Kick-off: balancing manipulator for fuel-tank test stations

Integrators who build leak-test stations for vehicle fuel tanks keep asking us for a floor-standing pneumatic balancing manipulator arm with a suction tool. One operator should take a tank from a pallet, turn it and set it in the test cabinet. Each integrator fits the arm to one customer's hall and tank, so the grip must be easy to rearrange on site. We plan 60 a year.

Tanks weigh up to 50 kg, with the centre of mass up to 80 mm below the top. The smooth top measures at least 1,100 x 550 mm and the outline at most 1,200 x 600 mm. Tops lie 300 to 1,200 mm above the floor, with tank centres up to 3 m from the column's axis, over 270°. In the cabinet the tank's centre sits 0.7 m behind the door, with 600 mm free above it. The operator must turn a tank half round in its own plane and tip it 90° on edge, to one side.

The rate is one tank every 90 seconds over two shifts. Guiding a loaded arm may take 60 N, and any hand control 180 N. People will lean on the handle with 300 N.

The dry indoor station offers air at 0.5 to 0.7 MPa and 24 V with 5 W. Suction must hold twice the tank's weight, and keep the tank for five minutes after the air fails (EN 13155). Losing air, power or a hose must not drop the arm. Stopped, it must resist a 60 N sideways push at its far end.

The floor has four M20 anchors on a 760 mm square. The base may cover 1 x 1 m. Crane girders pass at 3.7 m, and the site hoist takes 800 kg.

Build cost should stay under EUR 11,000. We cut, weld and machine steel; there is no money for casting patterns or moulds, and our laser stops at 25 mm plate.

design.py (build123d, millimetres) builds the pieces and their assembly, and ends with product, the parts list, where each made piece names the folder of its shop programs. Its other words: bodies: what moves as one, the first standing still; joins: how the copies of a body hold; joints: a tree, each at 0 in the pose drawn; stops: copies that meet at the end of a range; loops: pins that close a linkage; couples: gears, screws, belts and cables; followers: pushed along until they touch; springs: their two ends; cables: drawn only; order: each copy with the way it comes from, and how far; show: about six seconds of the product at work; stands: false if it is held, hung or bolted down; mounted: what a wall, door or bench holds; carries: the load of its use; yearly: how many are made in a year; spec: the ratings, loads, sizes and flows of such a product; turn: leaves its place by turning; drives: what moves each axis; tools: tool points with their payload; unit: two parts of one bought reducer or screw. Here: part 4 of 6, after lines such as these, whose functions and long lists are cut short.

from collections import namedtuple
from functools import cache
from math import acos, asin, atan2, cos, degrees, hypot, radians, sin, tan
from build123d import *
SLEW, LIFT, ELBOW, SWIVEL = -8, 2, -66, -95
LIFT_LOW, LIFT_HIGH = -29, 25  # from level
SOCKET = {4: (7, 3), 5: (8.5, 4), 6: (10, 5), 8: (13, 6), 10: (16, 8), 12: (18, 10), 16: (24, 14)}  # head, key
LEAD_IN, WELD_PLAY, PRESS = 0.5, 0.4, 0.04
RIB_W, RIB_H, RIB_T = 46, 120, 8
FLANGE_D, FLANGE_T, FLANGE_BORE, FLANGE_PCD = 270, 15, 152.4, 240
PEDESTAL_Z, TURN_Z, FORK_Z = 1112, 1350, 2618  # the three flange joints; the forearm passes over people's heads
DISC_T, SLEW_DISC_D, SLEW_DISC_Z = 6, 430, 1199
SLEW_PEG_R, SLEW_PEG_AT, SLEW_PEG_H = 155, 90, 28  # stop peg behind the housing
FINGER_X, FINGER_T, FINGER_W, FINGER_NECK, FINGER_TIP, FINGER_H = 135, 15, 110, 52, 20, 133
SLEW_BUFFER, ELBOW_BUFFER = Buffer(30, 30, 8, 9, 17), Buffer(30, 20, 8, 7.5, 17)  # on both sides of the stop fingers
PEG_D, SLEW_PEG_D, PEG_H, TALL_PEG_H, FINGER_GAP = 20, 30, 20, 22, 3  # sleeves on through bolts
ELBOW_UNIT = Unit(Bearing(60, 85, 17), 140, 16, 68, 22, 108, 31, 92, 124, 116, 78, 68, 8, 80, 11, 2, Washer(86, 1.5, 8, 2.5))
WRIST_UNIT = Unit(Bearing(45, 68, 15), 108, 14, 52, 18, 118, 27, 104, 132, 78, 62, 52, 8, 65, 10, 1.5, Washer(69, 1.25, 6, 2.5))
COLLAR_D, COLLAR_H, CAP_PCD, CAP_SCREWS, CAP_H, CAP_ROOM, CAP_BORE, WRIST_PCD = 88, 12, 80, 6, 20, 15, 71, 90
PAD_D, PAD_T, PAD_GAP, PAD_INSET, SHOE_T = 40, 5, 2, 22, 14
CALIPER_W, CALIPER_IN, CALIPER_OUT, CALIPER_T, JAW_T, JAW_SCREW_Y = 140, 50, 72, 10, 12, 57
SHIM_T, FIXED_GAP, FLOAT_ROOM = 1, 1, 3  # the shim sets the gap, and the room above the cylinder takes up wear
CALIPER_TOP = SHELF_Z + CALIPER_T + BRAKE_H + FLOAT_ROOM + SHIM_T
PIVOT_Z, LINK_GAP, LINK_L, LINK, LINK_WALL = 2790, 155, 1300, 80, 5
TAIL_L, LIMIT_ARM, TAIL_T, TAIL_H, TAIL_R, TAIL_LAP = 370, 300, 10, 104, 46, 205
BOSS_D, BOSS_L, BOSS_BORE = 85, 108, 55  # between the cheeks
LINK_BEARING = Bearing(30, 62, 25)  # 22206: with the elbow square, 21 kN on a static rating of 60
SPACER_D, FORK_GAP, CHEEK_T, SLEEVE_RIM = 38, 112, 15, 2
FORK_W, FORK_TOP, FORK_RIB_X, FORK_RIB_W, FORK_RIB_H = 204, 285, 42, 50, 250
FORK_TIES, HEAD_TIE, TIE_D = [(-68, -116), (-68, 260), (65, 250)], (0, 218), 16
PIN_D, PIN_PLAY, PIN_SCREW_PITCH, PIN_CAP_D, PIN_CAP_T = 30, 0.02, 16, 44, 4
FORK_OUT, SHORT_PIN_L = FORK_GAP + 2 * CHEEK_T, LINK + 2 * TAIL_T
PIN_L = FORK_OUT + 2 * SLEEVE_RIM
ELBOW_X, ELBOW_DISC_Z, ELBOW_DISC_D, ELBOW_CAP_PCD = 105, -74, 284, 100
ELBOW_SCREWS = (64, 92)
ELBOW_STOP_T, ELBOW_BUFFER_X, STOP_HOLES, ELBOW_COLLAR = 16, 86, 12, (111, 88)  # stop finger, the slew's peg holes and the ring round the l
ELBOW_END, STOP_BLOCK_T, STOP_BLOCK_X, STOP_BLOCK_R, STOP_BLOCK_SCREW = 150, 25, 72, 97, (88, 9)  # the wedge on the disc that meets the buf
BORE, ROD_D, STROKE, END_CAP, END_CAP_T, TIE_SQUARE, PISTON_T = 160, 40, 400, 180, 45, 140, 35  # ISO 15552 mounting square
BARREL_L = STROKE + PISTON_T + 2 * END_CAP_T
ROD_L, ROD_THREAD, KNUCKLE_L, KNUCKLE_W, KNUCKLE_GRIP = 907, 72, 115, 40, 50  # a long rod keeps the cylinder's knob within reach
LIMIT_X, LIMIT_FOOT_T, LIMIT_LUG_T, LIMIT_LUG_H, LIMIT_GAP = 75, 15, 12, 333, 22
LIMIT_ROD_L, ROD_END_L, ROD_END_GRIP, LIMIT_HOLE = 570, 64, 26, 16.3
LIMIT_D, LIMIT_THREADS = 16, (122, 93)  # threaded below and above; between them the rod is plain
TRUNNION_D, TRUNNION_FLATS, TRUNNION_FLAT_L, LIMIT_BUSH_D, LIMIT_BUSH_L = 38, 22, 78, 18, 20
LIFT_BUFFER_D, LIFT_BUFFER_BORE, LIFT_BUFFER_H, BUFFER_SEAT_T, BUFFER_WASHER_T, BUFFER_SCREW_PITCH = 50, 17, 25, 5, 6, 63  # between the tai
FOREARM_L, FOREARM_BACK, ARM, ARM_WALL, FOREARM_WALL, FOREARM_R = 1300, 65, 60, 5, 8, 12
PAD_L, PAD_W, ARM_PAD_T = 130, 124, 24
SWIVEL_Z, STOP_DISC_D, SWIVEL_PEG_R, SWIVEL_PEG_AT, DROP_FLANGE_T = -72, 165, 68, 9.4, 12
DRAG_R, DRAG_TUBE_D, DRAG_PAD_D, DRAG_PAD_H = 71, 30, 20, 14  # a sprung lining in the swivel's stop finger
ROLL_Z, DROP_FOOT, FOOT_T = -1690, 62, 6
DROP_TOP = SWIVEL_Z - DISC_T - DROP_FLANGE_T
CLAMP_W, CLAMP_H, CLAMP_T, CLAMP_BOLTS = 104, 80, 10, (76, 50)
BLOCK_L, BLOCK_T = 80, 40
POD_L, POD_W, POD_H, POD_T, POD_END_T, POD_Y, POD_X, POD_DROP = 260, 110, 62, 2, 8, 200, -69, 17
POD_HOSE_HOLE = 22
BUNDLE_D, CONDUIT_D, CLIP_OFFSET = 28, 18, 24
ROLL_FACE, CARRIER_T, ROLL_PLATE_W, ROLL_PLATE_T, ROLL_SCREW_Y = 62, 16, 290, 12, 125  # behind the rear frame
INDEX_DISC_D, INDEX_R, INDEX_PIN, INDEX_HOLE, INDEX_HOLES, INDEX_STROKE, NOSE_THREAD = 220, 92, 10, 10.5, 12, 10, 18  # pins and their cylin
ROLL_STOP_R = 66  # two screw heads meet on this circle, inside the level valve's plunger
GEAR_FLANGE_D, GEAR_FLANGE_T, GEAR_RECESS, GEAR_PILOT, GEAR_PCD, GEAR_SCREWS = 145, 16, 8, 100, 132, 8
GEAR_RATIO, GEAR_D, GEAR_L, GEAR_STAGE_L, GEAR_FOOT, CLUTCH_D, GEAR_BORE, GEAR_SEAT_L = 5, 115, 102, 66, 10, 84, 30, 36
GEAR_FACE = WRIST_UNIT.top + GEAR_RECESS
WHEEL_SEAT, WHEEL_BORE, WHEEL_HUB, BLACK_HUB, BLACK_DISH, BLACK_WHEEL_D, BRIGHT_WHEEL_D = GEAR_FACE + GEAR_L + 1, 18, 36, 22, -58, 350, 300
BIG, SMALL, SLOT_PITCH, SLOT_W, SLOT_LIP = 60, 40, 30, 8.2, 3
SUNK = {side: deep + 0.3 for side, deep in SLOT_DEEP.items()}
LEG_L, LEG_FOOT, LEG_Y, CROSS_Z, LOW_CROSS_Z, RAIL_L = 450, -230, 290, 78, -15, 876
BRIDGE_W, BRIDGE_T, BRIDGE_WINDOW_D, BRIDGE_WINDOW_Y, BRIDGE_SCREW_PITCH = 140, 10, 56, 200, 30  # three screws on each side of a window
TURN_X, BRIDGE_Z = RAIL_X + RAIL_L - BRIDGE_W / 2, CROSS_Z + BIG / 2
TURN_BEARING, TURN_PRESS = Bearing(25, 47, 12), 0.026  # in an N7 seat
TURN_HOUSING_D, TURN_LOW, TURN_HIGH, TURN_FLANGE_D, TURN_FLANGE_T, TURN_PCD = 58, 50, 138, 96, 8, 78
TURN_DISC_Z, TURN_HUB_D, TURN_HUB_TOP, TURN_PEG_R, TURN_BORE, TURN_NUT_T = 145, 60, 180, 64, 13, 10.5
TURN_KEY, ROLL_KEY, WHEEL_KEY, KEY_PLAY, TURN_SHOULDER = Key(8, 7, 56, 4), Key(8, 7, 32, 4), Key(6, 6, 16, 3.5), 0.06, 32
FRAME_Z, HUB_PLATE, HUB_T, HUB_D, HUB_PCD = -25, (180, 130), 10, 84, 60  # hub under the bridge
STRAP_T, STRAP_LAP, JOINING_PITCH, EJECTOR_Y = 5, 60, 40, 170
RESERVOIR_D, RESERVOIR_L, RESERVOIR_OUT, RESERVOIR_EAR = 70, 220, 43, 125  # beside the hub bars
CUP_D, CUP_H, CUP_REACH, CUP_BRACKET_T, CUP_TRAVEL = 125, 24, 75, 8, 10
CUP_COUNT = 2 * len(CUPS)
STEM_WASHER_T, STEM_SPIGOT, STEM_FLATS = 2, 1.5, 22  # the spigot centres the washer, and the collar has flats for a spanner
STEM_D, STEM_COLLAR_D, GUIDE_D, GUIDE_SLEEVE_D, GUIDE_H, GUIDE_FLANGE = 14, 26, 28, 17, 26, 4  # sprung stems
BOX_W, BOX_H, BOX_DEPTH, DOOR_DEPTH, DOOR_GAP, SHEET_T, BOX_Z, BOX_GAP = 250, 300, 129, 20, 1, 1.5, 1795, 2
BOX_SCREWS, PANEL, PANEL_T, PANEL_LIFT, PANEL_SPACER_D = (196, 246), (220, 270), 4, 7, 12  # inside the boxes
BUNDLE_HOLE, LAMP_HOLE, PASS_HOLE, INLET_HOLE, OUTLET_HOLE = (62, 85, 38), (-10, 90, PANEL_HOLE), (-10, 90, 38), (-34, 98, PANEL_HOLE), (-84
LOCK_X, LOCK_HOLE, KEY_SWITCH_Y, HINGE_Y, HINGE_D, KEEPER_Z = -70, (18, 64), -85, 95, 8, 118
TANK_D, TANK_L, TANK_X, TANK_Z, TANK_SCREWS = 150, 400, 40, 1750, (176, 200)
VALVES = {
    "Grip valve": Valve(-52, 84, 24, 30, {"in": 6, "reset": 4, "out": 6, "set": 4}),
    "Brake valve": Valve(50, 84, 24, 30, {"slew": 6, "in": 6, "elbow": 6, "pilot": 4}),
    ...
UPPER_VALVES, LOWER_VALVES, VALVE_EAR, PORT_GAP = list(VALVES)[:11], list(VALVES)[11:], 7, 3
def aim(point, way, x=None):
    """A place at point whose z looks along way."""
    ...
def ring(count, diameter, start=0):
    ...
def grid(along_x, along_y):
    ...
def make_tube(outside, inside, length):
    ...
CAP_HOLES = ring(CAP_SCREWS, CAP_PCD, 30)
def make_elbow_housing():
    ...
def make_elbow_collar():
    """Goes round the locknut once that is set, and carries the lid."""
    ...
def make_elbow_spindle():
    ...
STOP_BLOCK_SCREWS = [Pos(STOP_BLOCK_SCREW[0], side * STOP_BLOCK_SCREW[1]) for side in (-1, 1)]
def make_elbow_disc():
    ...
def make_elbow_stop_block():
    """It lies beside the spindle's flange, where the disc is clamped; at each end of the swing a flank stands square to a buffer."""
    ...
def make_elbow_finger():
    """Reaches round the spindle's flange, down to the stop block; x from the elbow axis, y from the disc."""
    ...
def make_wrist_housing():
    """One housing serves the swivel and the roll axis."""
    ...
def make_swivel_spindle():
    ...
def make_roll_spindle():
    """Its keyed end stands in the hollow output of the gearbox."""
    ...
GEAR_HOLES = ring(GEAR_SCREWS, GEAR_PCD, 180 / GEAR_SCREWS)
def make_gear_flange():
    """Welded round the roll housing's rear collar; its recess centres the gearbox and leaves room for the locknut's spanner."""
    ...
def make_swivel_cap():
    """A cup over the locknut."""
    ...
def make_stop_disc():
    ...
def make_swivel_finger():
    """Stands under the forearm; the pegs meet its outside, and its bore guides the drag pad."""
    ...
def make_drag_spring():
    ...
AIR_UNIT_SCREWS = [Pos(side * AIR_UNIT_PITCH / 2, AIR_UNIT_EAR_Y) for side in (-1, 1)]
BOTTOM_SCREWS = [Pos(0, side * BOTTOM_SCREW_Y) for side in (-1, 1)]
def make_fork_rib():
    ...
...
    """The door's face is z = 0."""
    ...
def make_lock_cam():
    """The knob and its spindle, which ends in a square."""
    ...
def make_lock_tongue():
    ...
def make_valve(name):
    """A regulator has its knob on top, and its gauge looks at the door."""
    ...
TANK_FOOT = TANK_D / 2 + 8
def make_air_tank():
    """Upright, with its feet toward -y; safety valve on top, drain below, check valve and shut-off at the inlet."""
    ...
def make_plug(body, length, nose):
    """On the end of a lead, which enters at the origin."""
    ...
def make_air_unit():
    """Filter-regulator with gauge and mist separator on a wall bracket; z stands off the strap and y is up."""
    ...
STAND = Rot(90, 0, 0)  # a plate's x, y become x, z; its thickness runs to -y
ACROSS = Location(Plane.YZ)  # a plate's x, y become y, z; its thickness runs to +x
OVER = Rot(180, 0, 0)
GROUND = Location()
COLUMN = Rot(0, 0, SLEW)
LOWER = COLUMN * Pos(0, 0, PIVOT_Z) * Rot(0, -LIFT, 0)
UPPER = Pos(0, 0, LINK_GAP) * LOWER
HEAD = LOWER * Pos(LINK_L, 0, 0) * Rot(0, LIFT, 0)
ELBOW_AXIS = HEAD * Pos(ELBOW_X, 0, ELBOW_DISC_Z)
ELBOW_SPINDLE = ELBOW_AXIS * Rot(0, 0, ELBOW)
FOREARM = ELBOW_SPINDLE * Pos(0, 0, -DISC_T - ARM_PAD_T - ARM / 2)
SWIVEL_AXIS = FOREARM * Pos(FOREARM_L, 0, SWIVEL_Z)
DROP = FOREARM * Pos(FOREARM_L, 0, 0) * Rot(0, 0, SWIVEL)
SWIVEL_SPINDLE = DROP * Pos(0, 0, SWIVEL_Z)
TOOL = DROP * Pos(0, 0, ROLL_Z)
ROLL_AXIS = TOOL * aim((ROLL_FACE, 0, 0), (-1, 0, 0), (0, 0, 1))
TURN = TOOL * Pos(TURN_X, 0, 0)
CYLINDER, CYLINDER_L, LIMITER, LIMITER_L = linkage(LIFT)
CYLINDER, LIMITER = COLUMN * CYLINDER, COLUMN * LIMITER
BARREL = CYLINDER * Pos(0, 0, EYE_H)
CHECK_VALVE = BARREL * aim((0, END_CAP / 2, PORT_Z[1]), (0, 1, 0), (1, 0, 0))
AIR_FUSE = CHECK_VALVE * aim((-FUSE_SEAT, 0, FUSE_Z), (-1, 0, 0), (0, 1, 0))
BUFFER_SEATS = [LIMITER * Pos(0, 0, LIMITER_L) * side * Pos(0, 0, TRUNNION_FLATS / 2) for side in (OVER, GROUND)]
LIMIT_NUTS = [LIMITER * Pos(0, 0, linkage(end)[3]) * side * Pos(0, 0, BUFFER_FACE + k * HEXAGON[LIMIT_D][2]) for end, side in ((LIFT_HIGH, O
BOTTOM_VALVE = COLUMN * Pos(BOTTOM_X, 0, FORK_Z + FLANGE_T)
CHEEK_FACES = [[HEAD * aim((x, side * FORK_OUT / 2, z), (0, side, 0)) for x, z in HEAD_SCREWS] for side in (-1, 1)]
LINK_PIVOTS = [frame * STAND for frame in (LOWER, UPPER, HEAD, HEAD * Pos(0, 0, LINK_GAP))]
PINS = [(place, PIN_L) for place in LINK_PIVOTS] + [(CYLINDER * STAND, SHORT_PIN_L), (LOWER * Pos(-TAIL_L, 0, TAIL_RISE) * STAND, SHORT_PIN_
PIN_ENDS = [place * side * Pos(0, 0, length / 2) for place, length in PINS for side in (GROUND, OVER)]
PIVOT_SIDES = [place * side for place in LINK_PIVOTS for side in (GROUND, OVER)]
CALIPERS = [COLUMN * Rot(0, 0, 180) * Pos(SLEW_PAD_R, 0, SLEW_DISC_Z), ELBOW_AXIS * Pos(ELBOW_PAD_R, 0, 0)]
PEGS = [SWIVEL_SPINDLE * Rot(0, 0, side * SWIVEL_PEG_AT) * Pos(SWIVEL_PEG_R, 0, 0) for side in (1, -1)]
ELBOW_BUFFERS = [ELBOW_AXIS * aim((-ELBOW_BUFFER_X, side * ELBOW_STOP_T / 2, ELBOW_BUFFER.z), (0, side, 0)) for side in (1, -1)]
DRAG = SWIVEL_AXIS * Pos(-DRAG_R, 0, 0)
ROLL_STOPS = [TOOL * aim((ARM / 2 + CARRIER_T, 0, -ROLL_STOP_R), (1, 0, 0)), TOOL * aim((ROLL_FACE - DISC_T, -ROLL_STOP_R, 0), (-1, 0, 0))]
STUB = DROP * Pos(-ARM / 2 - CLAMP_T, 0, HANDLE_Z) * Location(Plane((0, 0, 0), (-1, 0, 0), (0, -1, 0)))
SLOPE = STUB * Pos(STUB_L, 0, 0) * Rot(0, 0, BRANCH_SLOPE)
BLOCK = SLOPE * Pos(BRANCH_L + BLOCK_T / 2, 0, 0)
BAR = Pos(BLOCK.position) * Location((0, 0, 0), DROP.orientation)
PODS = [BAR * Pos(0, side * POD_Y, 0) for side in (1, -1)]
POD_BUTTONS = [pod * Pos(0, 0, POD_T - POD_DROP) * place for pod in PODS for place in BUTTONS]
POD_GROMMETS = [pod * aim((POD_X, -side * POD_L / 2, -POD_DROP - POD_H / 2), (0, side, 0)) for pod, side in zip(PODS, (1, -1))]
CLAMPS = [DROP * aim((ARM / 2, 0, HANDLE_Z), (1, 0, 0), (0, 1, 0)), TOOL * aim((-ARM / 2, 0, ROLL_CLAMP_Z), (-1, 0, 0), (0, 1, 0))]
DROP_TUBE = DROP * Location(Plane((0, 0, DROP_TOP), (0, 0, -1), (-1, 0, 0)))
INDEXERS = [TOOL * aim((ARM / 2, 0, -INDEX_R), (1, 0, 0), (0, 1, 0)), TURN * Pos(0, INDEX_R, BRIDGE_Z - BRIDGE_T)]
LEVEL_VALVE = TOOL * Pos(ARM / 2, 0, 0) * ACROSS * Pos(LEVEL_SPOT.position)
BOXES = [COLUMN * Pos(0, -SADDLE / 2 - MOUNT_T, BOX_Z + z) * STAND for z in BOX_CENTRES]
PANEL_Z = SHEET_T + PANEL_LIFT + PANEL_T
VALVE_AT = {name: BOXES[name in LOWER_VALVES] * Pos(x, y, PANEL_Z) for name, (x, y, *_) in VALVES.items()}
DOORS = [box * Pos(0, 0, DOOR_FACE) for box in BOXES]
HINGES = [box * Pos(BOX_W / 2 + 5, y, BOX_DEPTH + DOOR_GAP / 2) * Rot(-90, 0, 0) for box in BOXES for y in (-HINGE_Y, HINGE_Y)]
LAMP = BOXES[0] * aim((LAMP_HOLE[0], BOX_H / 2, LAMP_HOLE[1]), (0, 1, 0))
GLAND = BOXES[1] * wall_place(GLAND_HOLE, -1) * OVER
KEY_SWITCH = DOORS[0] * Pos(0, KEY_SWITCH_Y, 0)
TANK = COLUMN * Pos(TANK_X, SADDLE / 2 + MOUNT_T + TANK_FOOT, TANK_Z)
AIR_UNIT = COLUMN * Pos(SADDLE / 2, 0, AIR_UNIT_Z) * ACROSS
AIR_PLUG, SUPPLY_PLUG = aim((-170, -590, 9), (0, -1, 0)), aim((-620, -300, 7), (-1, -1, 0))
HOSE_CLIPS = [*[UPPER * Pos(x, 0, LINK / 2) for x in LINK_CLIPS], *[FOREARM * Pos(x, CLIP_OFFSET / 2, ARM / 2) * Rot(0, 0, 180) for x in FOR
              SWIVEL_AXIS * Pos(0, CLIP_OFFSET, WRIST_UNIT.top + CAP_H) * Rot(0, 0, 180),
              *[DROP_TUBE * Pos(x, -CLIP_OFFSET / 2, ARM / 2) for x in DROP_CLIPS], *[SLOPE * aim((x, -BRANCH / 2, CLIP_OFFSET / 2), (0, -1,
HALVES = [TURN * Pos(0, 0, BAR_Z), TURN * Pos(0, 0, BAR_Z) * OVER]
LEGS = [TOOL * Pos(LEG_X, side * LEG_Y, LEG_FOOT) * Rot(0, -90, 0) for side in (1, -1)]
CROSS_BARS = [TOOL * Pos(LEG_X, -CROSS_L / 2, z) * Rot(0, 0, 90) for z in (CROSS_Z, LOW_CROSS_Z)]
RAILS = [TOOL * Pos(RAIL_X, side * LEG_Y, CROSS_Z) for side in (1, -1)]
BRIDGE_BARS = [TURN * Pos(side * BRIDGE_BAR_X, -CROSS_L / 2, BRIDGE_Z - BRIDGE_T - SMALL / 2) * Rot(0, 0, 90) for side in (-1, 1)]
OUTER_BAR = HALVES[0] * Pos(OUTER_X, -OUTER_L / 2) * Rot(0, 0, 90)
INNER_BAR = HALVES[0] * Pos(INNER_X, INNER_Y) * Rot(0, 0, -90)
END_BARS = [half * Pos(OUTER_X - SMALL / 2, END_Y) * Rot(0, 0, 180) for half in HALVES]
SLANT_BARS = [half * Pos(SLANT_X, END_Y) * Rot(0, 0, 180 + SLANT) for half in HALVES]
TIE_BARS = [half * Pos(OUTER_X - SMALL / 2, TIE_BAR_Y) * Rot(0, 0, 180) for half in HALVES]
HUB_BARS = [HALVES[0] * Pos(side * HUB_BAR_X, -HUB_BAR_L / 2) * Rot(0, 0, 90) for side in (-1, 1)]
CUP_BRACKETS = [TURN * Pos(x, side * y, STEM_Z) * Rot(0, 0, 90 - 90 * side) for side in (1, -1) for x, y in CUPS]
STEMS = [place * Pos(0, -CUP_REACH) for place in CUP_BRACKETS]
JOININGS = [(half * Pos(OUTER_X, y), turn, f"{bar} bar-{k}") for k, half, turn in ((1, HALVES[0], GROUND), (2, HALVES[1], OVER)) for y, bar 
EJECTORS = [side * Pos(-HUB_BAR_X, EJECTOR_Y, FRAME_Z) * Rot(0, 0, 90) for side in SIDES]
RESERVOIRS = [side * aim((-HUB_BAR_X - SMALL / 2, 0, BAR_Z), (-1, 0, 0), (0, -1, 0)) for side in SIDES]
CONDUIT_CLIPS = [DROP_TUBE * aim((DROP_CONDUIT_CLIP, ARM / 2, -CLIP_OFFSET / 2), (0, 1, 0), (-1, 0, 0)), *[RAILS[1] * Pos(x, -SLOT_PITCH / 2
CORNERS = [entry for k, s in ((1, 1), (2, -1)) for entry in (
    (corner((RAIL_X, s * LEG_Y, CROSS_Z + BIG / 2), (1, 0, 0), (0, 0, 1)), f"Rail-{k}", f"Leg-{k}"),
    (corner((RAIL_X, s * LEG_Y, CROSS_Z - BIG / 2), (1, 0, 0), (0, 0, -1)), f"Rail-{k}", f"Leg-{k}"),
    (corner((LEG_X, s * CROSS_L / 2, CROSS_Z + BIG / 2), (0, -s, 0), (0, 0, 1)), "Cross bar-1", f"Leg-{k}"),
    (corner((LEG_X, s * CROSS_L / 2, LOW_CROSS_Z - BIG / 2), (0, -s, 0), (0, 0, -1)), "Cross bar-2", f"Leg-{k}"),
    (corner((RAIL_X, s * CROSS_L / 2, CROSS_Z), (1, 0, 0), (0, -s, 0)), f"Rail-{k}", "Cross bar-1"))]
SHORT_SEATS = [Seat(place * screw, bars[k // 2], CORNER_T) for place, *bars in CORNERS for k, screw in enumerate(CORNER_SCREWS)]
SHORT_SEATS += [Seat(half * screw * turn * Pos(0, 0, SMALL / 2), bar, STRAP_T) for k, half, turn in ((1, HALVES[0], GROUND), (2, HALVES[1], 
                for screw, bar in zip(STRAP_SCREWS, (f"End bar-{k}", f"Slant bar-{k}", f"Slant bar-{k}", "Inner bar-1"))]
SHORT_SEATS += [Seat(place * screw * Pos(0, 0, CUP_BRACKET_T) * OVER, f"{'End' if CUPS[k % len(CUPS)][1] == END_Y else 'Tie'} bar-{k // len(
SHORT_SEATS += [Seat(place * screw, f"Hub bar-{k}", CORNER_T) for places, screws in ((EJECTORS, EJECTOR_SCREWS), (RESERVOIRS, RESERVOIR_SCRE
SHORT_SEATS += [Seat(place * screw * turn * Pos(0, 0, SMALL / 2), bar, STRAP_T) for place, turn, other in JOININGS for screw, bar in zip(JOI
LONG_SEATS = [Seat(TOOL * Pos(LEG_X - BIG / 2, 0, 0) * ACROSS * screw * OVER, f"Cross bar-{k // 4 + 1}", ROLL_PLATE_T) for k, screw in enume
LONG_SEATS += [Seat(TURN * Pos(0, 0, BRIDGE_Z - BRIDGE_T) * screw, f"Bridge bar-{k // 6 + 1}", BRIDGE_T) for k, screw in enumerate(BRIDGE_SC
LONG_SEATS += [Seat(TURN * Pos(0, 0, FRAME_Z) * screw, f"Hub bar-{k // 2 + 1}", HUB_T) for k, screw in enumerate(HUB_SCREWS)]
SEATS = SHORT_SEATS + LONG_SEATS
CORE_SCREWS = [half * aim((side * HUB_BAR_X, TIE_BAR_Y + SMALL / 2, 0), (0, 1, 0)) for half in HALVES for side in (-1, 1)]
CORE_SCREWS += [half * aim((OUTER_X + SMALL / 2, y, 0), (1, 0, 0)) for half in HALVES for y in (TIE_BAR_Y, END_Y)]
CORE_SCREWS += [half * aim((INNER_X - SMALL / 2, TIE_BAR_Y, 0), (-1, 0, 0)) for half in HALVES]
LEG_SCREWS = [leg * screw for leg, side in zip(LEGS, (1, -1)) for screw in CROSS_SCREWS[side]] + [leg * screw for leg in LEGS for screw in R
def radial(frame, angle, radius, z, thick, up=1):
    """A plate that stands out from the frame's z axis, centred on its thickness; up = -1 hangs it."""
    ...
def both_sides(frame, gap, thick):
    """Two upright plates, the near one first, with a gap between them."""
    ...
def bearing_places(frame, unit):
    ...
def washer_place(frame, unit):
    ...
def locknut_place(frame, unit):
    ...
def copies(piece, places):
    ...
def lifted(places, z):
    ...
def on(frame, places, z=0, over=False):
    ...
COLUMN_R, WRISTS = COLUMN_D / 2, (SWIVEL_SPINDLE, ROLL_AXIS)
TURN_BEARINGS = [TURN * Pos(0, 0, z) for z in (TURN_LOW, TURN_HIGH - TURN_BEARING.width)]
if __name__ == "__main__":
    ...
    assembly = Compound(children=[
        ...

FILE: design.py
        *copies(make_fork_rib(), [radial(COLUMN * Pos(x, 0, 0), a, FORK_OUT / 2, FORK_Z + FLANGE_T, RIB_T) for a in (-90, 90) for x in (-FORK_RIB_X, FORK_RIB_X)]),  # Fork rib
        *copies(make_cheek_tie(), on(COLUMN * Pos(0, 0, PIVOT_Z) * STAND, [Pos(*tie) for tie in FORK_TIES], -FORK_GAP / 2) + [HEAD * STAND * Pos(*HEAD_TIE, -FORK_GAP / 2)]),  # Cheek tie
        BOTTOM_VALVE * make_bottom_valve(),  # Bottom valve-1
        BOTTOM_VALVE * make_bottom_plunger(),  # Bottom plunger-1
        *copies(make_cap_screw(5, 16), on(BOTTOM_VALVE, BOTTOM_SCREWS, 5)),  # Bottom valve screw

        LOWER * make_lower_link(),  # Lower link-1
        UPPER * make_upper_link(),  # Upper link-1
        *copies(make_link_boss(), LINK_PIVOTS),  # Link boss
        *copies(make_tail_plate(), both_sides(LOWER, LINK, TAIL_T)),  # Tail plate
        *copies(make_ring(LINK_BEARING, False), lifted(PIVOT_SIDES, BOSS_L / 2 - LINK_BEARING.width)),  # Link bearing inner
        *copies(make_ring(LINK_BEARING, True), lifted(PIVOT_SIDES, BOSS_L / 2 - LINK_BEARING.width)),  # Link bearing outer
        *copies(make_inner_spacer(), lifted(LINK_PIVOTS, LINK_BEARING.width - BOSS_L / 2)),  # Inner spacer
        *copies(make_side_spacer(), lifted(PIVOT_SIDES, BOSS_L / 2)),  # Side spacer
        *copies(make_link_pin(), LINK_PIVOTS),  # Link pin
        *copies(make_cylinder_pin(), [place for place, _ in PINS[4:6]]),  # Cylinder pin
        PINS[6][0] * make_trunnion(),  # Trunnion-1
        LIMITER * Pos(0, 0, LIMITER_L - LIMIT_BUSH_L / 2) * make_tube(LIMIT_BUSH_D + PRESS, LIMIT_D + 0.08, LIMIT_BUSH_L),  # Limiter bush-1
        *copies(make_buffer_seat(), BUFFER_SEATS),  # Buffer seat
        *copies(make_cap_screw(5, 12), [place for seat in BUFFER_SEATS for place in on(seat, BUFFER_SCREWS, BUFFER_SEAT_T)]),  # Buffer screw
        *copies(make_tube(LIFT_BUFFER_D, LIFT_BUFFER_BORE, LIFT_BUFFER_H), lifted(BUFFER_SEATS, BUFFER_SEAT_T)),  # Lift buffer
        *copies(make_buffer_washer(), lifted(BUFFER_SEATS, BUFFER_SEAT_T + LIFT_BUFFER_H)),  # Buffer washer
        *copies(make_pin_cap(), PIN_ENDS),  # Pin cap
        *copies(make_cap_screw(6, 16), [place for end in PIN_ENDS for place in on(end, PIN_SCREWS, PIN_CAP_T)]),  # Pin screw

        BARREL * make_lift_cylinder(),  # Lift cylinder-1
        CYLINDER * Pos(0, 0, CYLINDER_L - KNUCKLE_L + KNUCKLE_GRIP) * make_lift_rod(),  # Lift rod-1
        CYLINDER * make_rear_eye(),  # Rear eye-1
        *copies(make_cap_screw(16, 40), on(BARREL, CYLINDER_SCREWS, -20, over=True)),  # Eye screw
        CYLINDER * Pos(0, 0, CYLINDER_L) * make_rod_eye(60, KNUCKLE_W, PIN_D + 0.04, 55, KNUCKLE_L, 36, KNUCKLE_GRIP + 6),  # Knuckle-1
        CYLINDER * Pos(0, 0, CYLINDER_L - KNUCKLE_L) * OVER * make_nut(36, 50, 14),  # Rod nut-1
        *copies(make_knuckle_spacer(), lifted([PINS[5][0], PINS[5][0] * OVER], KNUCKLE_W / 2 + 0.2)),  # Knuckle spacer
        BARREL * aim((0, END_CAP / 2, PORT_Z[0]), (0, 1, 0)) * make_silencer(),  # Silencer-1

        CHECK_VALVE * make_load_check_valve(),  # Load check valve-1
        AIR_FUSE * make_air_fuse(),  # Air fuse-1
        BARREL * Pos(LIMIT_X, 0, BARREL_L) * make_limiter_foot(),  # Limiter foot-1
        *copies(make_limiter_lug(), both_sides(BARREL * Pos(LIMIT_X, 0, BARREL_L + LIMIT_FOOT_T + LIMIT_LUG_H), LIMIT_GAP, LIMIT_LUG_T)),  # Limiter lug
        *copies(make_hex_bolt(16, 35), on(BARREL, CYLINDER_SCREWS[2:], BARREL_L + LIMIT_FOOT_T)),  # Limiter screw
        LIMITER * STAND * Pos(0, 0, LIMIT_GAP / 2 + LIMIT_LUG_T) * make_hex_bolt(16, 80),  # Limiter bolt-1
        LIMITER * OVER * make_rod_eye(42, LIMIT_GAP - 1, 16.1, 24, ROD_END_L, 16, ROD_END_GRIP + 4),  # Rod end-1
        LIMITER * Pos(0, 0, ROD_END_L - ROD_END_GRIP + LIMIT_ROD_L) * make_limit_rod(),  # Limit rod-1
        *copies(make_nut(16), [*LIMIT_NUTS, LIMITER * Pos(0, 0, ROD_END_L)]),  # Limiter nut
        LIMITER * STAND * OVER * Pos(0, 0, LIMIT_GAP / 2 + LIMIT_LUG_T) * make_nylon_nut(16),  # Limiter locknut-1

        *copies(make_head_cheek(), both_sides(HEAD, FORK_GAP, CHEEK_T)),  # Head cheek
        *copies(make_button_screw(6, 12), CHEEK_FACES[0] + CHEEK_FACES[1]),  # Cheek screw
        ELBOW_AXIS * make_elbow_housing(),  # Elbow housing-1
        radial(ELBOW_AXIS, 180, 0, 0, ELBOW_STOP_T) * make_elbow_finger(),  # Elbow finger-1
        *copies(make_stop_buffer(ELBOW_BUFFER), ELBOW_BUFFERS),  # Elbow buffer
        ELBOW_SPINDLE * make_elbow_spindle(),  # Elbow spindle-1
        *copies(make_cone(ELBOW_UNIT.bearing), bearing_places(ELBOW_AXIS, ELBOW_UNIT)),  # Elbow bearing cone
        *copies(make_cup(ELBOW_UNIT.bearing), bearing_places(ELBOW_AXIS, ELBOW_UNIT)),  # Elbow bearing cup
        ELBOW_AXIS * Pos(0, 0, ELBOW_UNIT.mouth) * make_seal(ELBOW_UNIT),  # Elbow seal-1
        washer_place(ELBOW_SPINDLE, ELBOW_UNIT) * make_tab_washer(ELBOW_UNIT),  # Elbow tab washer-1
        locknut_place(ELBOW_SPINDLE, ELBOW_UNIT) * make_locknut(ELBOW_UNIT.bearing.bore, ELBOW_UNIT.nut, ELBOW_UNIT.nut_t),  # Elbow locknut-1
        ELBOW_AXIS * Pos(0, 0, ELBOW_UNIT.top) * make_elbow_collar(),  # Elbow collar-1
        *copies(make_cap_screw(6, 40), on(ELBOW_AXIS, ring(4, ELBOW_CAP_PCD, 45), CALIPER_TOP + CALIPER_T)),  # Elbow lid screw
        ELBOW_SPINDLE * Pos(0, 0, -DISC_T) * make_elbow_disc(),  # Elbow disc-1
        ELBOW_SPINDLE * make_elbow_stop_block(),  # Elbow stop block-1
        *copies(make_cap_screw(8, 25), on(ELBOW_SPINDLE, STOP_BLOCK_SCREWS, -DISC_T, over=True)),  # Stop block screw
        *copies(make_cap_screw(12, 45), on(FOREARM, grid(*ELBOW_SCREWS), ARM / 2, over=True)),  # Elbow screw
        FOREARM * make_forearm(),  # Forearm-1
        FOREARM * Pos(-FOREARM_BACK - 3, 0, 0) * ACROSS * make_forearm_end(),  # Forearm end-1
        FOREARM * Pos(0, 0, ARM / 2) * make_forearm_pad(),  # Forearm pad-1
        *copies(make_forearm_rib(), [radial(FOREARM * Pos(x, 0, 0), a, ARM / 2, ARM / 2, RIB_T, -1) for a in (-90, 90) for x in (10 - PAD_L / 2, PAD_L / 2 - 10)]),  # Forearm rib

        *copies(make_wrist_housing(), [SWIVEL_AXIS, ROLL_AXIS]),  # Wrist housing
        DRAG * Pos(0, 0, FINGER_GAP) * make_swivel_finger(),  # Swivel finger-1
        DRAG * Pos(0, 0, DRAG_PAD_H) * make_drag_spring(),  # Drag spring-1
        DRAG * make_round(DRAG_PAD_D, DRAG_PAD_H),  # Drag pad-1
        SWIVEL_SPINDLE * make_swivel_spindle(),  # Swivel spindle-1
        ROLL_AXIS * make_roll_spindle(),  # Roll spindle-1
        *copies(make_cone(WRIST_UNIT.bearing), [place for axis in WRISTS for place in bearing_places(axis, WRIST_UNIT)]),  # Wrist bearing cone
        *copies(make_cup(WRIST_UNIT.bearing), [place for axis in WRISTS for place in bearing_places(axis, WRIST_UNIT)]),  # Wrist bearing cup
        *copies(make_seal(WRIST_UNIT), lifted(WRISTS, WRIST_UNIT.mouth)),  # Wrist seal
        *copies(make_tab_washer(WRIST_UNIT), [washer_place(axis, WRIST_UNIT) for axis in WRISTS]),  # Wrist tab washer
        *copies(make_locknut(WRIST_UNIT.bearing.bore, WRIST_UNIT.nut, WRIST_UNIT.nut_t), [locknut_place(axis, WRIST_UNIT) for axis in WRISTS]),  # Wrist locknut
        SWIVEL_AXIS * Pos(0, 0, WRIST_UNIT.top) * make_swivel_cap(),  # Swivel cap-1
        ROLL_AXIS * Pos(0, 0, GEAR_FACE - GEAR_FLANGE_T) * make_gear_flange(),  # Gear flange-1
        ROLL_AXIS * make_roll_gearbox(),  # Roll gearbox-1
        ROLL_AXIS * make_roll_gear_output(),  # Roll gear output-1
        ROLL_AXIS * make_roll_gear_input(),  # Roll gear input-1
        *copies(make_cap_screw(6, 25), on(ROLL_AXIS, GEAR_HOLES, GEAR_FACE + GEAR_FOOT)),  # Gear screw
        *copies(make_cap_screw(4, 25), on(SWIVEL_AXIS, CAP_HOLES, WRIST_UNIT.top + CAP_H)),  # Cap screw
        SWIVEL_SPINDLE * Pos(0, 0, -DISC_T) * make_stop_disc(),  # Stop disc-1
        DROP * Pos(0, 0, DROP_TOP) * make_drop_flange(),  # Drop flange-1
        *copies(make_cap_screw(10, 30), on(DROP, ring(4, WRIST_PCD), DROP_TOP, over=True)),  # Swivel screw
        DROP_TUBE * make_drop_tube(),  # Drop tube-1
        TOOL * Pos(0, 0, DROP_FOOT - FOOT_T) * make_drop_foot(),  # Drop foot-1
        *copies(make_clamp_plate(), CLAMPS),  # Clamp plate
        *copies(make_hex_bolt(10, 80), [place for clamp in CLAMPS for place in on(clamp, grid(*CLAMP_BOLTS), CLAMP_T)]),  # Clamp bolt

        CLAMPS[0] * Pos(0, 0, -ARM - CLAMP_T) * make_branch_plate(),  # Branch plate-1
        STUB * make_branch_stub(),  # Branch stub-1
        SLOPE * make_branch(),  # Branch-1
        BLOCK * make_handle_block(),  # Handle block-1
        *copies(make_handlebar(), [BAR * side * Rot(0, 0, 90) for side in (GROUND, OVER)]),  # Handlebar
        *copies(make_bar_collar(), [BAR * aim((0, side * BLOCK_L / 2, 0), (0, side, 0)) for side in (1, -1)]),  # Bar collar
        *copies(make_bar_sleeve(), [pod * Pos(0, POD_L / 2 - POD_END_T, 0) * STAND for pod in PODS]),  # Bar sleeve
        *copies(make_button_box(), [pod * Pos(POD_X, 0, -POD_DROP - POD_H) for pod in PODS]),  # Button box
        *copies(make_button_box_end(), [pod * Pos(0, side * POD_END_Y + POD_END_T / 2, 0) * STAND for pod, side in zip(PODS, (1, -1))]),  # Button box end
        *copies(make_button_box_inner_end(), [pod * Pos(0, side * POD_END_Y + POD_END_T / 2, 0) * STAND for pod, side in zip(PODS, (-1, 1))]),  # Button box inner end
        *copies(make_button_lid(), lifted(PODS, -POD_DROP)),  # Button lid
        *copies(make_button_screw(4, 8), [place for pod in PODS for place in on(pod, LID_SCREWS, POD_T - POD_DROP)]),  # Lid screw
        *copies(make_grommet(POD_HOSE_HOLE, POD_END_T, 2), POD_GROMMETS),  # Handle grommet
        *copies(make_panel_device("button"), POD_BUTTONS[:5]),  # Push button
        *copies(make_panel_device("button"), POD_BUTTONS[5:7]),  # Latching button
        POD_BUTTONS[7] * make_panel_device("stop"),  # Stop button-1
        *copies(make_tube(29, 22, 5), lifted(POD_BUTTONS, -POD_T - 5) + lifted([KEY_SWITCH, LAMP], -SHEET_T - 5)),  # Panel nut

        TOOL * Pos(ARM / 2, 0, 0) * ACROSS * make_roll_carrier(),  # Roll carrier-1
        TOOL * Pos(ROLL_FACE - DISC_T, 0, 0) * ACROSS * make_roll_disc(),  # Roll disc-1
        TOOL * Pos(ROLL_FACE, 0, 0) * ACROSS * make_roll_plate(),  # Roll plate-1
        *copies(make_cap_screw(8, 16), ROLL_STOPS),  # Roll stop screw
        *copies(make_countersunk_screw(25), on(ROLL_AXIS, ring(4, WRIST_PCD, 45), -ROLL_PLATE_T, over=True)),  # Roll screw
        ROLL_AXIS * Pos(GEAR_BORE / 2 - ROLL_KEY.depth, 0, WRIST_UNIT.end + GEAR_SEAT_L / 2) * make_key(ROLL_KEY),  # Roll key-1
        ROLL_AXIS * Pos(WHEEL_BORE / 2 - WHEEL_KEY.depth, 0, WHEEL_SEAT + BLACK_HUB / 2) * make_key(WHEEL_KEY),  # Wheel key-1
        ROLL_AXIS * Pos(0, 0, WHEEL_SEAT) * make_handwheel(BLACK_WHEEL_D, 26, BLACK_DISH, 62, BLACK_HUB, WHEEL_BORE, WHEEL_KEY, CLUTCH_D / 2 + 6),  # Roll handwheel-1
        ROLL_AXIS * Pos(0, 0, WHEEL_SEAT + BLACK_HUB) * make_tube(28, 6.4, 3),  # Wheel washer-1
        ROLL_AXIS * Pos(0, 0, WHEEL_SEAT + BLACK_HUB + 3) * make_cap_screw(6, 16),  # Wheel screw-1
        INDEXERS[0] * make_index_cylinder(ROLL_FACE - DISC_T - ARM / 2 - 2),  # Roll index cylinder-1
        INDEXERS[0] * make_index_pin(ROLL_FACE - ARM / 2 - 0.5),  # Roll index pin-1
        LEVEL_VALVE * make_level_valve(),  # Level valve-1
        LEVEL_VALVE * make_level_plunger(),  # Level plunger-1
        LEVEL_VALVE * Pos(0, 0, ROLL_FACE - DISC_T - ARM / 2) * OVER * make_button_screw(5, 16),  # Level cam screw-1
        INDEXERS[1] * make_index_cylinder(TURN_DISC_Z - BRIDGE_Z + BRIDGE_T - 4),  # Turn index cylinder-1
        INDEXERS[1] * make_index_pin(TURN_DISC_Z + DISC_T - BRIDGE_Z + BRIDGE_T + 1),  # Turn index pin-1
        INDEXERS[1] * Pos(0, 0, BRIDGE_T) * make_nut(22, 30, NOSE_THREAD - BRIDGE_T),  # Nose nut-1

        *copies(make_leg(), LEGS),  # Leg
        *copies(make_cap_screw(8, 70), lifted(LEG_SCREWS, -SUNK[BIG])),  # Leg screw
        *copies(make_cross_bar(), CROSS_BARS),  # Cross bar
        *copies(make_rail(), RAILS),  # Rail
        *copies(make_bridge_bar(), BRIDGE_BARS),  # Bridge bar
        *copies(make_corner_bracket(), [place for place, *_ in CORNERS]),  # Corner bracket
        *copies(make_end_cap(BIG), [bar * aim((x, 0, 0), (1 if x else -1, 0, 0), (0, 1, 0)) for bars, ends in ((LEGS, (0, LEG_L)), (RAILS, (RAIL_L,))) for bar in bars for x in ends]),  # Profile cap
        *copies(make_slot_nut(), [seat.place for seat in SEATS]),  # Slot nut
        *copies(make_cap_screw(8, 16), [seat.place * Pos(0, 0, seat.grip) for seat in SHORT_SEATS]),  # Slot screw
        *copies(make_cap_screw(8, 20), [seat.place * Pos(0, 0, seat.grip) for seat in LONG_SEATS]),  # Long slot screw
        *copies(make_button_screw(8, 80), [TURN * aim((i * BRIDGE_BAR_X, j * (LEG_Y + BIG / 2), CROSS_Z), (0, j, 0)) for j in (1, -1) for i in (-1, 1)]),  # Bridge screw
        TURN * Pos(0, 0, BRIDGE_Z - BRIDGE_T) * make_bridge_plate(),  # Bridge plate-1
        TURN * make_turn_housing(),  # Turn housing-1
        *copies(make_cap_screw(6, 16), on(TURN, ring(4, TURN_PCD, 45), BRIDGE_Z + TURN_FLANGE_T)),  # Turn housing screw
        *copies(make_ring(TURN_BEARING, False), TURN_BEARINGS),  # Turn bearing inner
        *copies(make_ring(TURN_BEARING, True), TURN_BEARINGS),  # Turn bearing outer
        TURN * Pos(0, 0, TURN_LOW + TURN_BEARING.width) * make_turn_spacer(),  # Turn spacer-1
        TURN * make_turn_shaft(),  # Turn shaft-1
        TURN * Pos(0, 0, FRAME_Z + HUB_T) * make_shaft_flange(),  # Shaft flange-1
        TURN * Pos(TURN_BEARING.bore / 2 - TURN_KEY.depth, 0, TURN_KEY_Z) * make_key(TURN_KEY),  # Turn key-1
        TURN * make_turn_hub(),  # Turn hub-1
        TURN * Pos(0, 0, TURN_DISC_Z) * make_turn_disc(),  # Turn disc-1
        TURN * Pos(0, 0, TURN_HUB_TOP) * make_handwheel(BRIGHT_WHEEL_D, 18, 73, 58, WHEEL_HUB, TURN_BEARING.bore + 0.04, TURN_KEY),  # Turn handwheel-1
        TURN * Pos(0, 0, TURN_NUT_Z) * make_locknut(TURN_BEARING.bore, 38, TURN_NUT_T),  # Turn locknut-1
        TURN * Pos(0, 0, SHAFT_TOP) * make_conduit_union(),  # Conduit union-1

        TURN * Pos(0, 0, FRAME_Z) * make_hub_plate(),  # Hub plate-1
        *copies(make_cap_screw(8, 20), on(TURN, ring(4, HUB_PCD, 45), FRAME_Z + 2 * HUB_T)),  # Hub screw
        OUTER_BAR * make_outer_bar(),  # Outer bar-1
        OUTER_BAR * aim((0, 0, 0), (-1, 0, 0), (0, 1, 0)) * make_end_cap(SMALL),  # Small profile cap-1
        INNER_BAR * make_inner_bar(),  # Inner bar-1
        *copies(make_end_bar(), END_BARS),  # End bar
        *copies(make_slant_bar(), SLANT_BARS),  # Slant bar
        *copies(make_tie_bar(), TIE_BARS),  # Tie bar
        *copies(make_hub_bar(), HUB_BARS),  # Hub bar
        *copies(make_cap_screw(8, 45), lifted(CORE_SCREWS, -SUNK[SMALL])),  # Core screw
        *copies(make_corner_strap(), [HALVES[0] * Pos(0, 0, SMALL / 2), HALVES[1] * Pos(0, 0, -SMALL / 2 - STRAP_T)]),  # Corner strap
        *copies(make_joining_plate(), [place * Pos(0, 0, SMALL / 2 if turn is GROUND else -SMALL / 2 - STRAP_T) for place, turn, _ in JOININGS]),  # Joining plate
        *copies(make_ejector(), EJECTORS),  # Ejector
        *copies(make_vacuum_reservoir(), RESERVOIRS),  # Vacuum reservoir
        *copies(make_vacuum_gauge(), [place * aim((0, RESERVOIR_BOSS, RESERVOIR_OUT), (0, 1, 0)) for place in RESERVOIRS]),  # Vacuum gauge
        *copies(make_cup_bracket(), CUP_BRACKETS),  # Cup bracket
        *copies(make_cup_guide(), STEMS),  # Cup guide
        *copies(make_nut(20, 30, 10), lifted(STEMS, CUP_BRACKET_T)),  # Guide nut
        *copies(make_cup_stem(), STEMS),  # Cup stem
        *copies(make_cup_spring(), lifted(STEMS, STEM_COLLAR)),  # Cup spring
        *copies(make_tube(20, 10.5, STEM_WASHER_T), lifted(STEMS, GUIDE_H)),  # Stem washer
        *copies(make_nylon_nut(10), lifted(STEMS, GUIDE_H + STEM_WASHER_T)),  # Stem nut
        *copies(make_stem_fitting(), lifted(STEMS, STEM_TOP)),  # Stem fitting
        *copies(make_suction_cup(), lifted(STEMS, CUP_Z)),  # Suction cup

        BOXES[0] * make_upper_box(),  # Upper box-1
        BOXES[1] * make_lower_box(),  # Lower box-1
        *copies(make_lock_keeper(), [box * Pos(SHEET_T - BOX_W / 2, 0, KEEPER_Z) for box in BOXES]),  # Lock keeper
        DOORS[0] * Rot(0, 180, 0) * make_upper_door(),  # Upper door-1
        DOORS[1] * Rot(0, 180, 0) * make_lower_door(),  # Lower door-1
        *copies(make_hinge_half(False), HINGES),  # Hinge pin half
        *copies(make_hinge_half(True), HINGES),  # Hinge door half
        *copies(make_door_lock(), [door * Pos(LOCK_X, 0, 0) for door in DOORS]),  # Door lock
        *copies(make_lock_cam(), [door * Pos(LOCK_X, 0, 0) for door in DOORS]),  # Lock cam
        *copies(make_lock_tongue(), [door * Pos(LOCK_X, 0, 0) for door in DOORS]),  # Lock tongue
        *copies(make_button_screw(4, 8), [door * Pos(LOCK_X, 0, -LOCK_DEPTH - 3) * OVER for door in DOORS]),  # Tongue screw
        *copies(make_button_screw(4, 6), [place for door in DOORS for place in on(door * Pos(LOCK_X, 0, 0), LOCK_SCREWS, -SHEET_T, over=True)]),  # Lock screw
        BOXES[0] * Pos(0, 0, PANEL_Z - PANEL_T) * make_upper_panel(),  # Upper panel-1
        BOXES[1] * Pos(0, 0, PANEL_Z - PANEL_T) * make_lower_panel(),  # Lower panel-1
        *copies(make_panel_spacer(), [place for box in BOXES for place in on(box, grid(*BOX_SCREWS), SHEET_T)]),  # Panel spacer
        *copies(make_cap_screw(6, 20), [place for box in BOXES for place in on(box, grid(*BOX_SCREWS), PANEL_Z)]),  # Box screw
        VALVE_AT["Grip valve"] * make_valve("Grip valve"),  # Grip valve-1
        VALVE_AT["Brake valve"] * make_valve("Brake valve"),  # Brake valve-1
        VALVE_AT["Zone valve"] * make_valve("Zone valve"),  # Zone valve-1
        VALVE_AT["Load valve"] * make_valve("Load valve"),  # Load valve-1
        VALVE_AT["Release valve"] * make_valve("Release valve"),  # Release valve-1
        VALVE_AT["Signal manifold"] * make_valve("Signal manifold"),  # Signal manifold-1
        VALVE_AT["Enable valve"] * make_valve("Enable valve"),  # Enable valve-1
        VALVE_AT["Pressure switch"] * make_valve("Pressure switch"),  # Pressure switch-1
        VALVE_AT["Vacuum switch"] * make_valve("Vacuum switch"),  # Vacuum switch-1
        VALVE_AT["Fuse terminal"] * make_valve("Fuse terminal"),  # Fuse terminal-1
        VALVE_AT["Battery"] * make_valve("Battery"),  # Battery-1
        VALVE_AT["Empty regulator"] * make_valve("Empty regulator"),  # Empty regulator-1
        VALVE_AT["Load regulator"] * make_valve("Load regulator"),  # Load regulator-1
        VALVE_AT["Selector valve"] * make_valve("Selector valve"),  # Selector valve-1
        VALVE_AT["Set-down valve"] * make_valve("Set-down valve"),  # Set-down valve-1
        VALVE_AT["Blocking valve"] * make_valve("Blocking valve"),  # Blocking valve-1
        VALVE_AT["Booster"] * make_valve("Booster"),  # Booster-1
        VALVE_AT["Ramp valve"] * make_valve("Ramp valve"),  # Ramp valve-1
        VALVE_AT["Manifold"] * make_valve("Manifold"),  # Manifold-1
        *copies(make_cap_screw(4, 8), [place for name in VALVES for place in on(BOXES[name in LOWER_VALVES], valve_screws(name), PANEL_Z + 4)]),  # Valve screw
        *copies(make_grommet(BUNDLE_HOLE[2], SHEET_T), [BOXES[0] * wall_place(BUNDLE_HOLE, 1), BOXES[1] * wall_place(OUTLET_HOLE, -1)]),  # Grommet
        BOXES[0] * wall_place(PASS_HOLE, -1) * Pos(0, 0, -SHEET_T - BOX_GAP) * make_grommet(PASS_HOLE[2], 2 * SHEET_T + BOX_GAP),  # Wide grommet-1
        BOXES[1] * wall_place(INLET_HOLE, -1) * make_grommet(INLET_HOLE[2], SHEET_T, 3),  # Small grommet-1
        GLAND * make_gland(),  # Gland-1

        GLAND * OVER * Pos(0, 0, SHEET_T) * make_nut(12, 17, 5),  # Gland nut-1
        KEY_SWITCH * make_panel_device("key"),  # Key switch-1
        LAMP * make_panel_device("lamp"),  # Lamp-1
        LAMP * Pos(0, 0, 150) * make_round(50, 42),  # Lamp lens-1
        TANK * make_air_tank(),  # Air tank-1
        *copies(make_cap_screw(8, 12), on(TANK * Pos(0, 4 - TANK_FOOT, 0) * Rot(-90, 0, 0), grid(*TANK_SCREWS))),  # Tank screw
        AIR_UNIT * make_air_unit(),  # Air unit-1
        *copies(make_cap_screw(6, 12), on(AIR_UNIT, AIR_UNIT_SCREWS, 4)),  # Air unit screw
        AIR_PLUG * make_plug(18, 48, 12),  # Air plug-1
        SUPPLY_PLUG * make_plug(14, 46, 12),  # Supply plug-1
        *copies(make_hose_clip(BUNDLE_D), HOSE_CLIPS),  # Hose clip
        *copies(make_hose_clip(CONDUIT_D), CONDUIT_CLIPS),  # Conduit clip
        *copies(make_slot_nut(5), CONDUIT_CLIPS[1:]),  # Clip nut
        *copies(make_button_screw(5, 8), lifted(HOSE_CLIPS + CONDUIT_CLIPS, 2)),  # Clip screw
    ])


# ================================================================ the product's tables
def named(text):
    """"Rib 1-3, Flange 2, Saddle" names Rib-1 to Rib-3, Flange-2 and Saddle-1."""
    names = []
    for item in text.split(", "):
        piece, _, numbers = item.rpartition(" ")
        if not numbers[0].isdigit():
            piece, numbers = item, "1"
        first, _, last = numbers.partition("-")
        names += [f"{piece}-{k}" for k in range(int(first), int(last or first) + 1)]
    return names


def some(piece, k, count):
    """The k-th lot, counted from 1, of a piece that comes in lots."""
    return f"{piece} {(k - 1) * count + 1}-{k * count}"


def spot(frame, point=(0, 0, 0)):
    return [round(v, 4) for v in (frame * Pos(*point)).position]


def way(frame, vector=(0, 0, 1)):
    return [round(v, 7) for v in ((frame * Pos(*vector)).position - frame.position).normalized()]


X, Y, Z, NX, NY, NZ = (1, 0, 0), (0, 1, 0), (0, 0, 1), (-1, 0, 0), (0, -1, 0), (0, 0, -1)


def put(text, frame=None, side=Z, travel=30):
    names = [text] if text[0] == "@" else named(text)
    return {"put": names, "from": way(frame, side), "travel": travel} if frame is not None else {"put": names}


def each(text, frame, side=Z, travel=30):
    return [{**put(text, frame, side, travel), "put": [name]} for name in named(text)]


def group(name, *steps):
    return {"group": name, "steps": list(steps)}


def joined(kind, one, others):
    return [[a, b, kind] for a in named(one) for b in named(others)]


def paired(kind, these, those):
    return [[a, b, kind] for a, b in zip(named(these), named(those))]


def made(material, finish, *names):
    return {name: {"folder": name.lower().replace(" ", "_"), "material": material, "finish": finish} for name in names}


def standard(finish, **parts):
    return {name.replace("_", " "): {"bought": size, "finish": finish} for name, size in parts.items()}


def bought(name, finish, material, grams, *threads):
    return {"bought": name, "finish": finish, "material": material, "grams": grams, **({"threads": list(threads)} if threads else {})}


def thread(male, d, pitch, start, end):
    start, end = [list(p) if isinstance(p, tuple) else [0, 0, p] for p in (start, end)]
    return {"male": male, "d": d, "pitch": pitch, "from": start, "to": end}


def unit_parts(name, unit, number, size, grams):
    bearing, d = f"tapered roller bearing {number}, {' x '.join(map(str, unit.bearing))}", unit.bearing.bore
    return {f"{name} bearing cone": bought(bearing, "steel", HARD, 0.65 * grams), f"{name} bearing cup": bought(bearing, "steel", HARD, 0.35 * grams),
            f"{name} seal": bought(f"radial shaft seal {unit.seal} x {unit.bearing.outside} x {unit.seal_t}", "black rubber", "rubber NBR", round(d * d / 100)),
            f"{name} tab washer": bought(f"tab washer MB{size}", "steel", S235, round(d * d / 140)),
            f"{name} locknut": bought(f"locknut KM{size}, M{d} x {unit.pitch}", "steel", C45, round(d * d / 18), thread(False, d, unit.pitch, 0, unit.nut_t))}


def bearing_steps(name, frame, unit, k, spindle):
    """The k-th unit of its size: bearing and seal, spindle, second bearing, washer and nut."""
    return [put(f"{name} bearing cone {2 * k - 1}, {name} bearing cup {2 * k - 1}", frame, NZ, 70), put(f"{name} seal {k}", frame, NZ, 20), put(spindle, frame, NZ, unit.end + 60),
            put(f"{name} bearing cone {2 * k}, {name} bearing cup {2 * k}", frame, Z, 100), put(f"{name} tab washer {k}", frame, Z, 80), put(f"{name} locknut {k}", frame, Z, 80)]


def peg_steps(place, sleeve, bolt, nut):
    return [put(sleeve, place, Z, 20), put(bolt, place, Z, 48), put(nut, place, NZ, 20)]


def stop_steps(*numbers):
    return [step for k in numbers for step in peg_steps(PEGS[k - 1], f"Stop sleeve {k}", f"Stop bolt {k}", f"Stop nut {k}")]


def cap_steps(k):
    """Both caps of the k-th pin."""
    return [put(text, PIN_ENDS[end - 1], Z, 20) for end in (2 * k - 1, 2 * k) for text in (f"Pin cap {end}", some("Pin screw", end, 2))]


def boss_steps(k):
    place = LINK_PIVOTS[k - 1]
    return [put(f"Link bearing inner {2 * k - 1}, Link bearing outer {2 * k - 1}", place, Z, 30), put(f"Inner spacer {k}", place, NZ, 90), put(f"Link bearing inner {2 * k}, Link bearing outer {2 * k}", place, NZ, 30)]


def pivot_steps(k):
    place = LINK_PIVOTS[k - 1]
    return [put(f"Side spacer {2 * k - 1}", place, Z, 25), put(f"Side spacer {2 * k}", place, NZ, 25), put(f"Link pin {k}", place, Z, PIN_L + 10), *cap_steps(k)]


def pivot_parts(k):
    return f"{some('Link bearing inner', k, 2)}, Inner spacer {k}, {some('Side spacer', k, 2)}, Link pin {k}, {cap_parts(k)}"


def cap_parts(k):
    return f"{some('Pin cap', k, 2)}, {some('Pin screw', k, 4)}"


def caliper_steps(k, plate):
    c = CALIPERS[k - 1]
    return [group(f"jaw {k}", put(f"Caliper jaw {k}"), put(f"Caliper back {k}", c), put(some("Jaw screw", k, 2), c, NZ), put(f"Shoe guide {k}", c, NX), put(f"Caliper shelf {k}", c)),
            group(f"brake cylinder {k}", put(f"Brake cylinder {k}, Brake piston {k}"), put(f"Brake shoe {k}", c, NZ), put(f"Brake pad {k + 2}", c, NZ)),
            group(f"caliper {k}", put(f"@jaw {k}"), put(f"Brake pad {k}", c, Z, 70), put(f"@brake cylinder {k}", c, Z, 60), put(some("Brake screw", k, 4), c, Z, 85),
                  put(some("Guide post", k, 4), c, NZ, 155), put(f"Caliper shim {k}", c), put(plate, c), put(some("Tie bolt", k, 4), c))]


def hanger_parts(k):
    return f"{some('Guide post', k, 4)}, Caliper shim {k}, {some('Tie bolt', k, 4)}"


def caliper_parts(k):
    return f"Caliper shelf {k}, Caliper back {k}, Caliper jaw {k}, {some('Jaw screw', k, 2)}, Shoe guide {k}, Brake pad {k}, Brake cylinder {k}, {some('Brake screw', k, 4)}"


def loaded(bar, frame, length):
    """A bar with its slot nuts slid in."""
    nuts = [f"Slot nut-{k}" for k, seat in enumerate(SEATS, 1) if seat.bar == bar] + named("Clip nut 1-2") * (bar == "Rail-2")
    return group(bar.lower(), {"put": [bar]}, {"put": nuts, "from": way(frame, X), "travel": length + 20})


def screw_steps(first, last, count, travel=20):
    """The screws of those seats, so many side by side at a time."""
    def screw(k):
        return f"Slot screw {k}" if k <= len(SHORT_SEATS) else f"Long slot screw {k - len(SHORT_SEATS)}"
    return [put(", ".join(map(screw, range(k, k + count))), SEATS[k - 1].place, Z, travel) for k in range(first, last + 1, count)]


def cup_steps(k):
    at = STEMS[k - 1]
    return [group(f"cup {k}", put(f"Cup bracket {k}"), put(f"Cup guide {k}", at, NZ), put(f"Guide nut {k}", at), put(f"Cup spring {k}", at, NZ), put(f"Cup stem {k}", at, NZ, 75),
                  put(f"Stem washer {k}", at), put(f"Stem nut {k}", at), put(f"Stem fitting {k}", at), put(f"Suction cup {k}", at, NZ))]


def box_steps(k, name, valves, first):
    box, panel, door = BOXES[k - 1], f"{name} panel", f"{name} door"
    extras = [put("Key switch", box, Z, 45), put("Panel nut 9", box, NZ, 40)] if k == 1 else []
    return [group(f"box {k}", put(f"{name} box"), put(f"Lock keeper {k}", box, Z), put(some("Hinge pin half", k, 2) + ", " + some("Hinge door half", k, 2), box, X)),
            group(f"panel {k}", put(panel), put(", ".join(valves), box), put(f"Valve screw {first}-{first + 2 * len(valves) - 1}", box)),
            group(f"door {k}", put(door), put(f"Door lock {k}, Lock cam {k}", box, Z, 60), put(some("Lock screw", k, 2), box, NZ), put(f"Lock tongue {k}", box, NZ), put(f"Tongue screw {k}", box, NZ), *extras)]


def hinge(name, fixed, moving, frame, axis=Z, **more):
    return {"name": name, "type": "hinge", "on": fixed, "moves": moving, "at": spot(frame), "axis": way(frame, axis), **more}


def slide(name, fixed, moving, frame, axis=Z, **more):
    return {**hinge(name, fixed, moving, frame, axis, **more), "type": "slide"}


def stop(joint, at, pair):
    return {"joint": joint, "at": at, "between": named(pair)}


def span(low, high, now=0):
    return [round(low - now, 2), round(high - now, 2)]


def swept(width, radius, peg=PEG_D):
    """The angle between a peg and the middle of the finger that it meets."""
    return degrees(asin((width + peg) / 2 / radius))


SLEW_SWEPT = swept(FINGER_TIP + 2 * SLEW_BUFFER.height, SLEW_PEG_R, SLEW_PEG_D)
SWIVEL_END = 180 - SWIVEL_PEG_AT - degrees(acos((DRAG_R ** 2 + SWIVEL_PEG_R ** 2 - (DRAG_TUBE_D + PEG_D) ** 2 / 4) / (2 * DRAG_R * SWIVEL_PEG_R)))
SLEW_RANGE = span(SLEW_PEG_AT - 360 + SLEW_SWEPT, SLEW_PEG_AT - SLEW_SWEPT, SLEW)
LIFT_RANGE = span(LIFT_LOW, LIFT_HIGH, LIFT)
ELBOW_RANGE, SWIVEL_RANGE = span(-ELBOW_END, ELBOW_END, ELBOW), span(-SWIVEL_END, SWIVEL_END, SWIVEL)
ROLL_RANGE = span(-270 + 2 * swept(0, ROLL_STOP_R, SOCKET[8][0]), 90 - 2 * swept(0, ROLL_STOP_R, SOCKET[8][0]))
TURN_RANGE = span(-90 + 2 * swept(0, TURN_PEG_R), 270 - 2 * swept(0, TURN_PEG_R))
DOOR_RANGE = [0, 210.5]
BRAKES, BRAKE_STROKE, CUP_NUMBERS = ((1, "slew"), (2, "elbow")), PAD_GAP + FIXED_GAP, range(1, CUP_COUNT + 1)
# At 0.5 MPa, the lowest supply, and at the 0.6 MPa to which the filter-regulator is set; less the return springs.
LIFT_TORQUE = [round(pressure * 0.7854 * (BORE ** 2 - ROD_D ** 2) * TAIL_L / 1000) for pressure in (0.5, 0.6)]
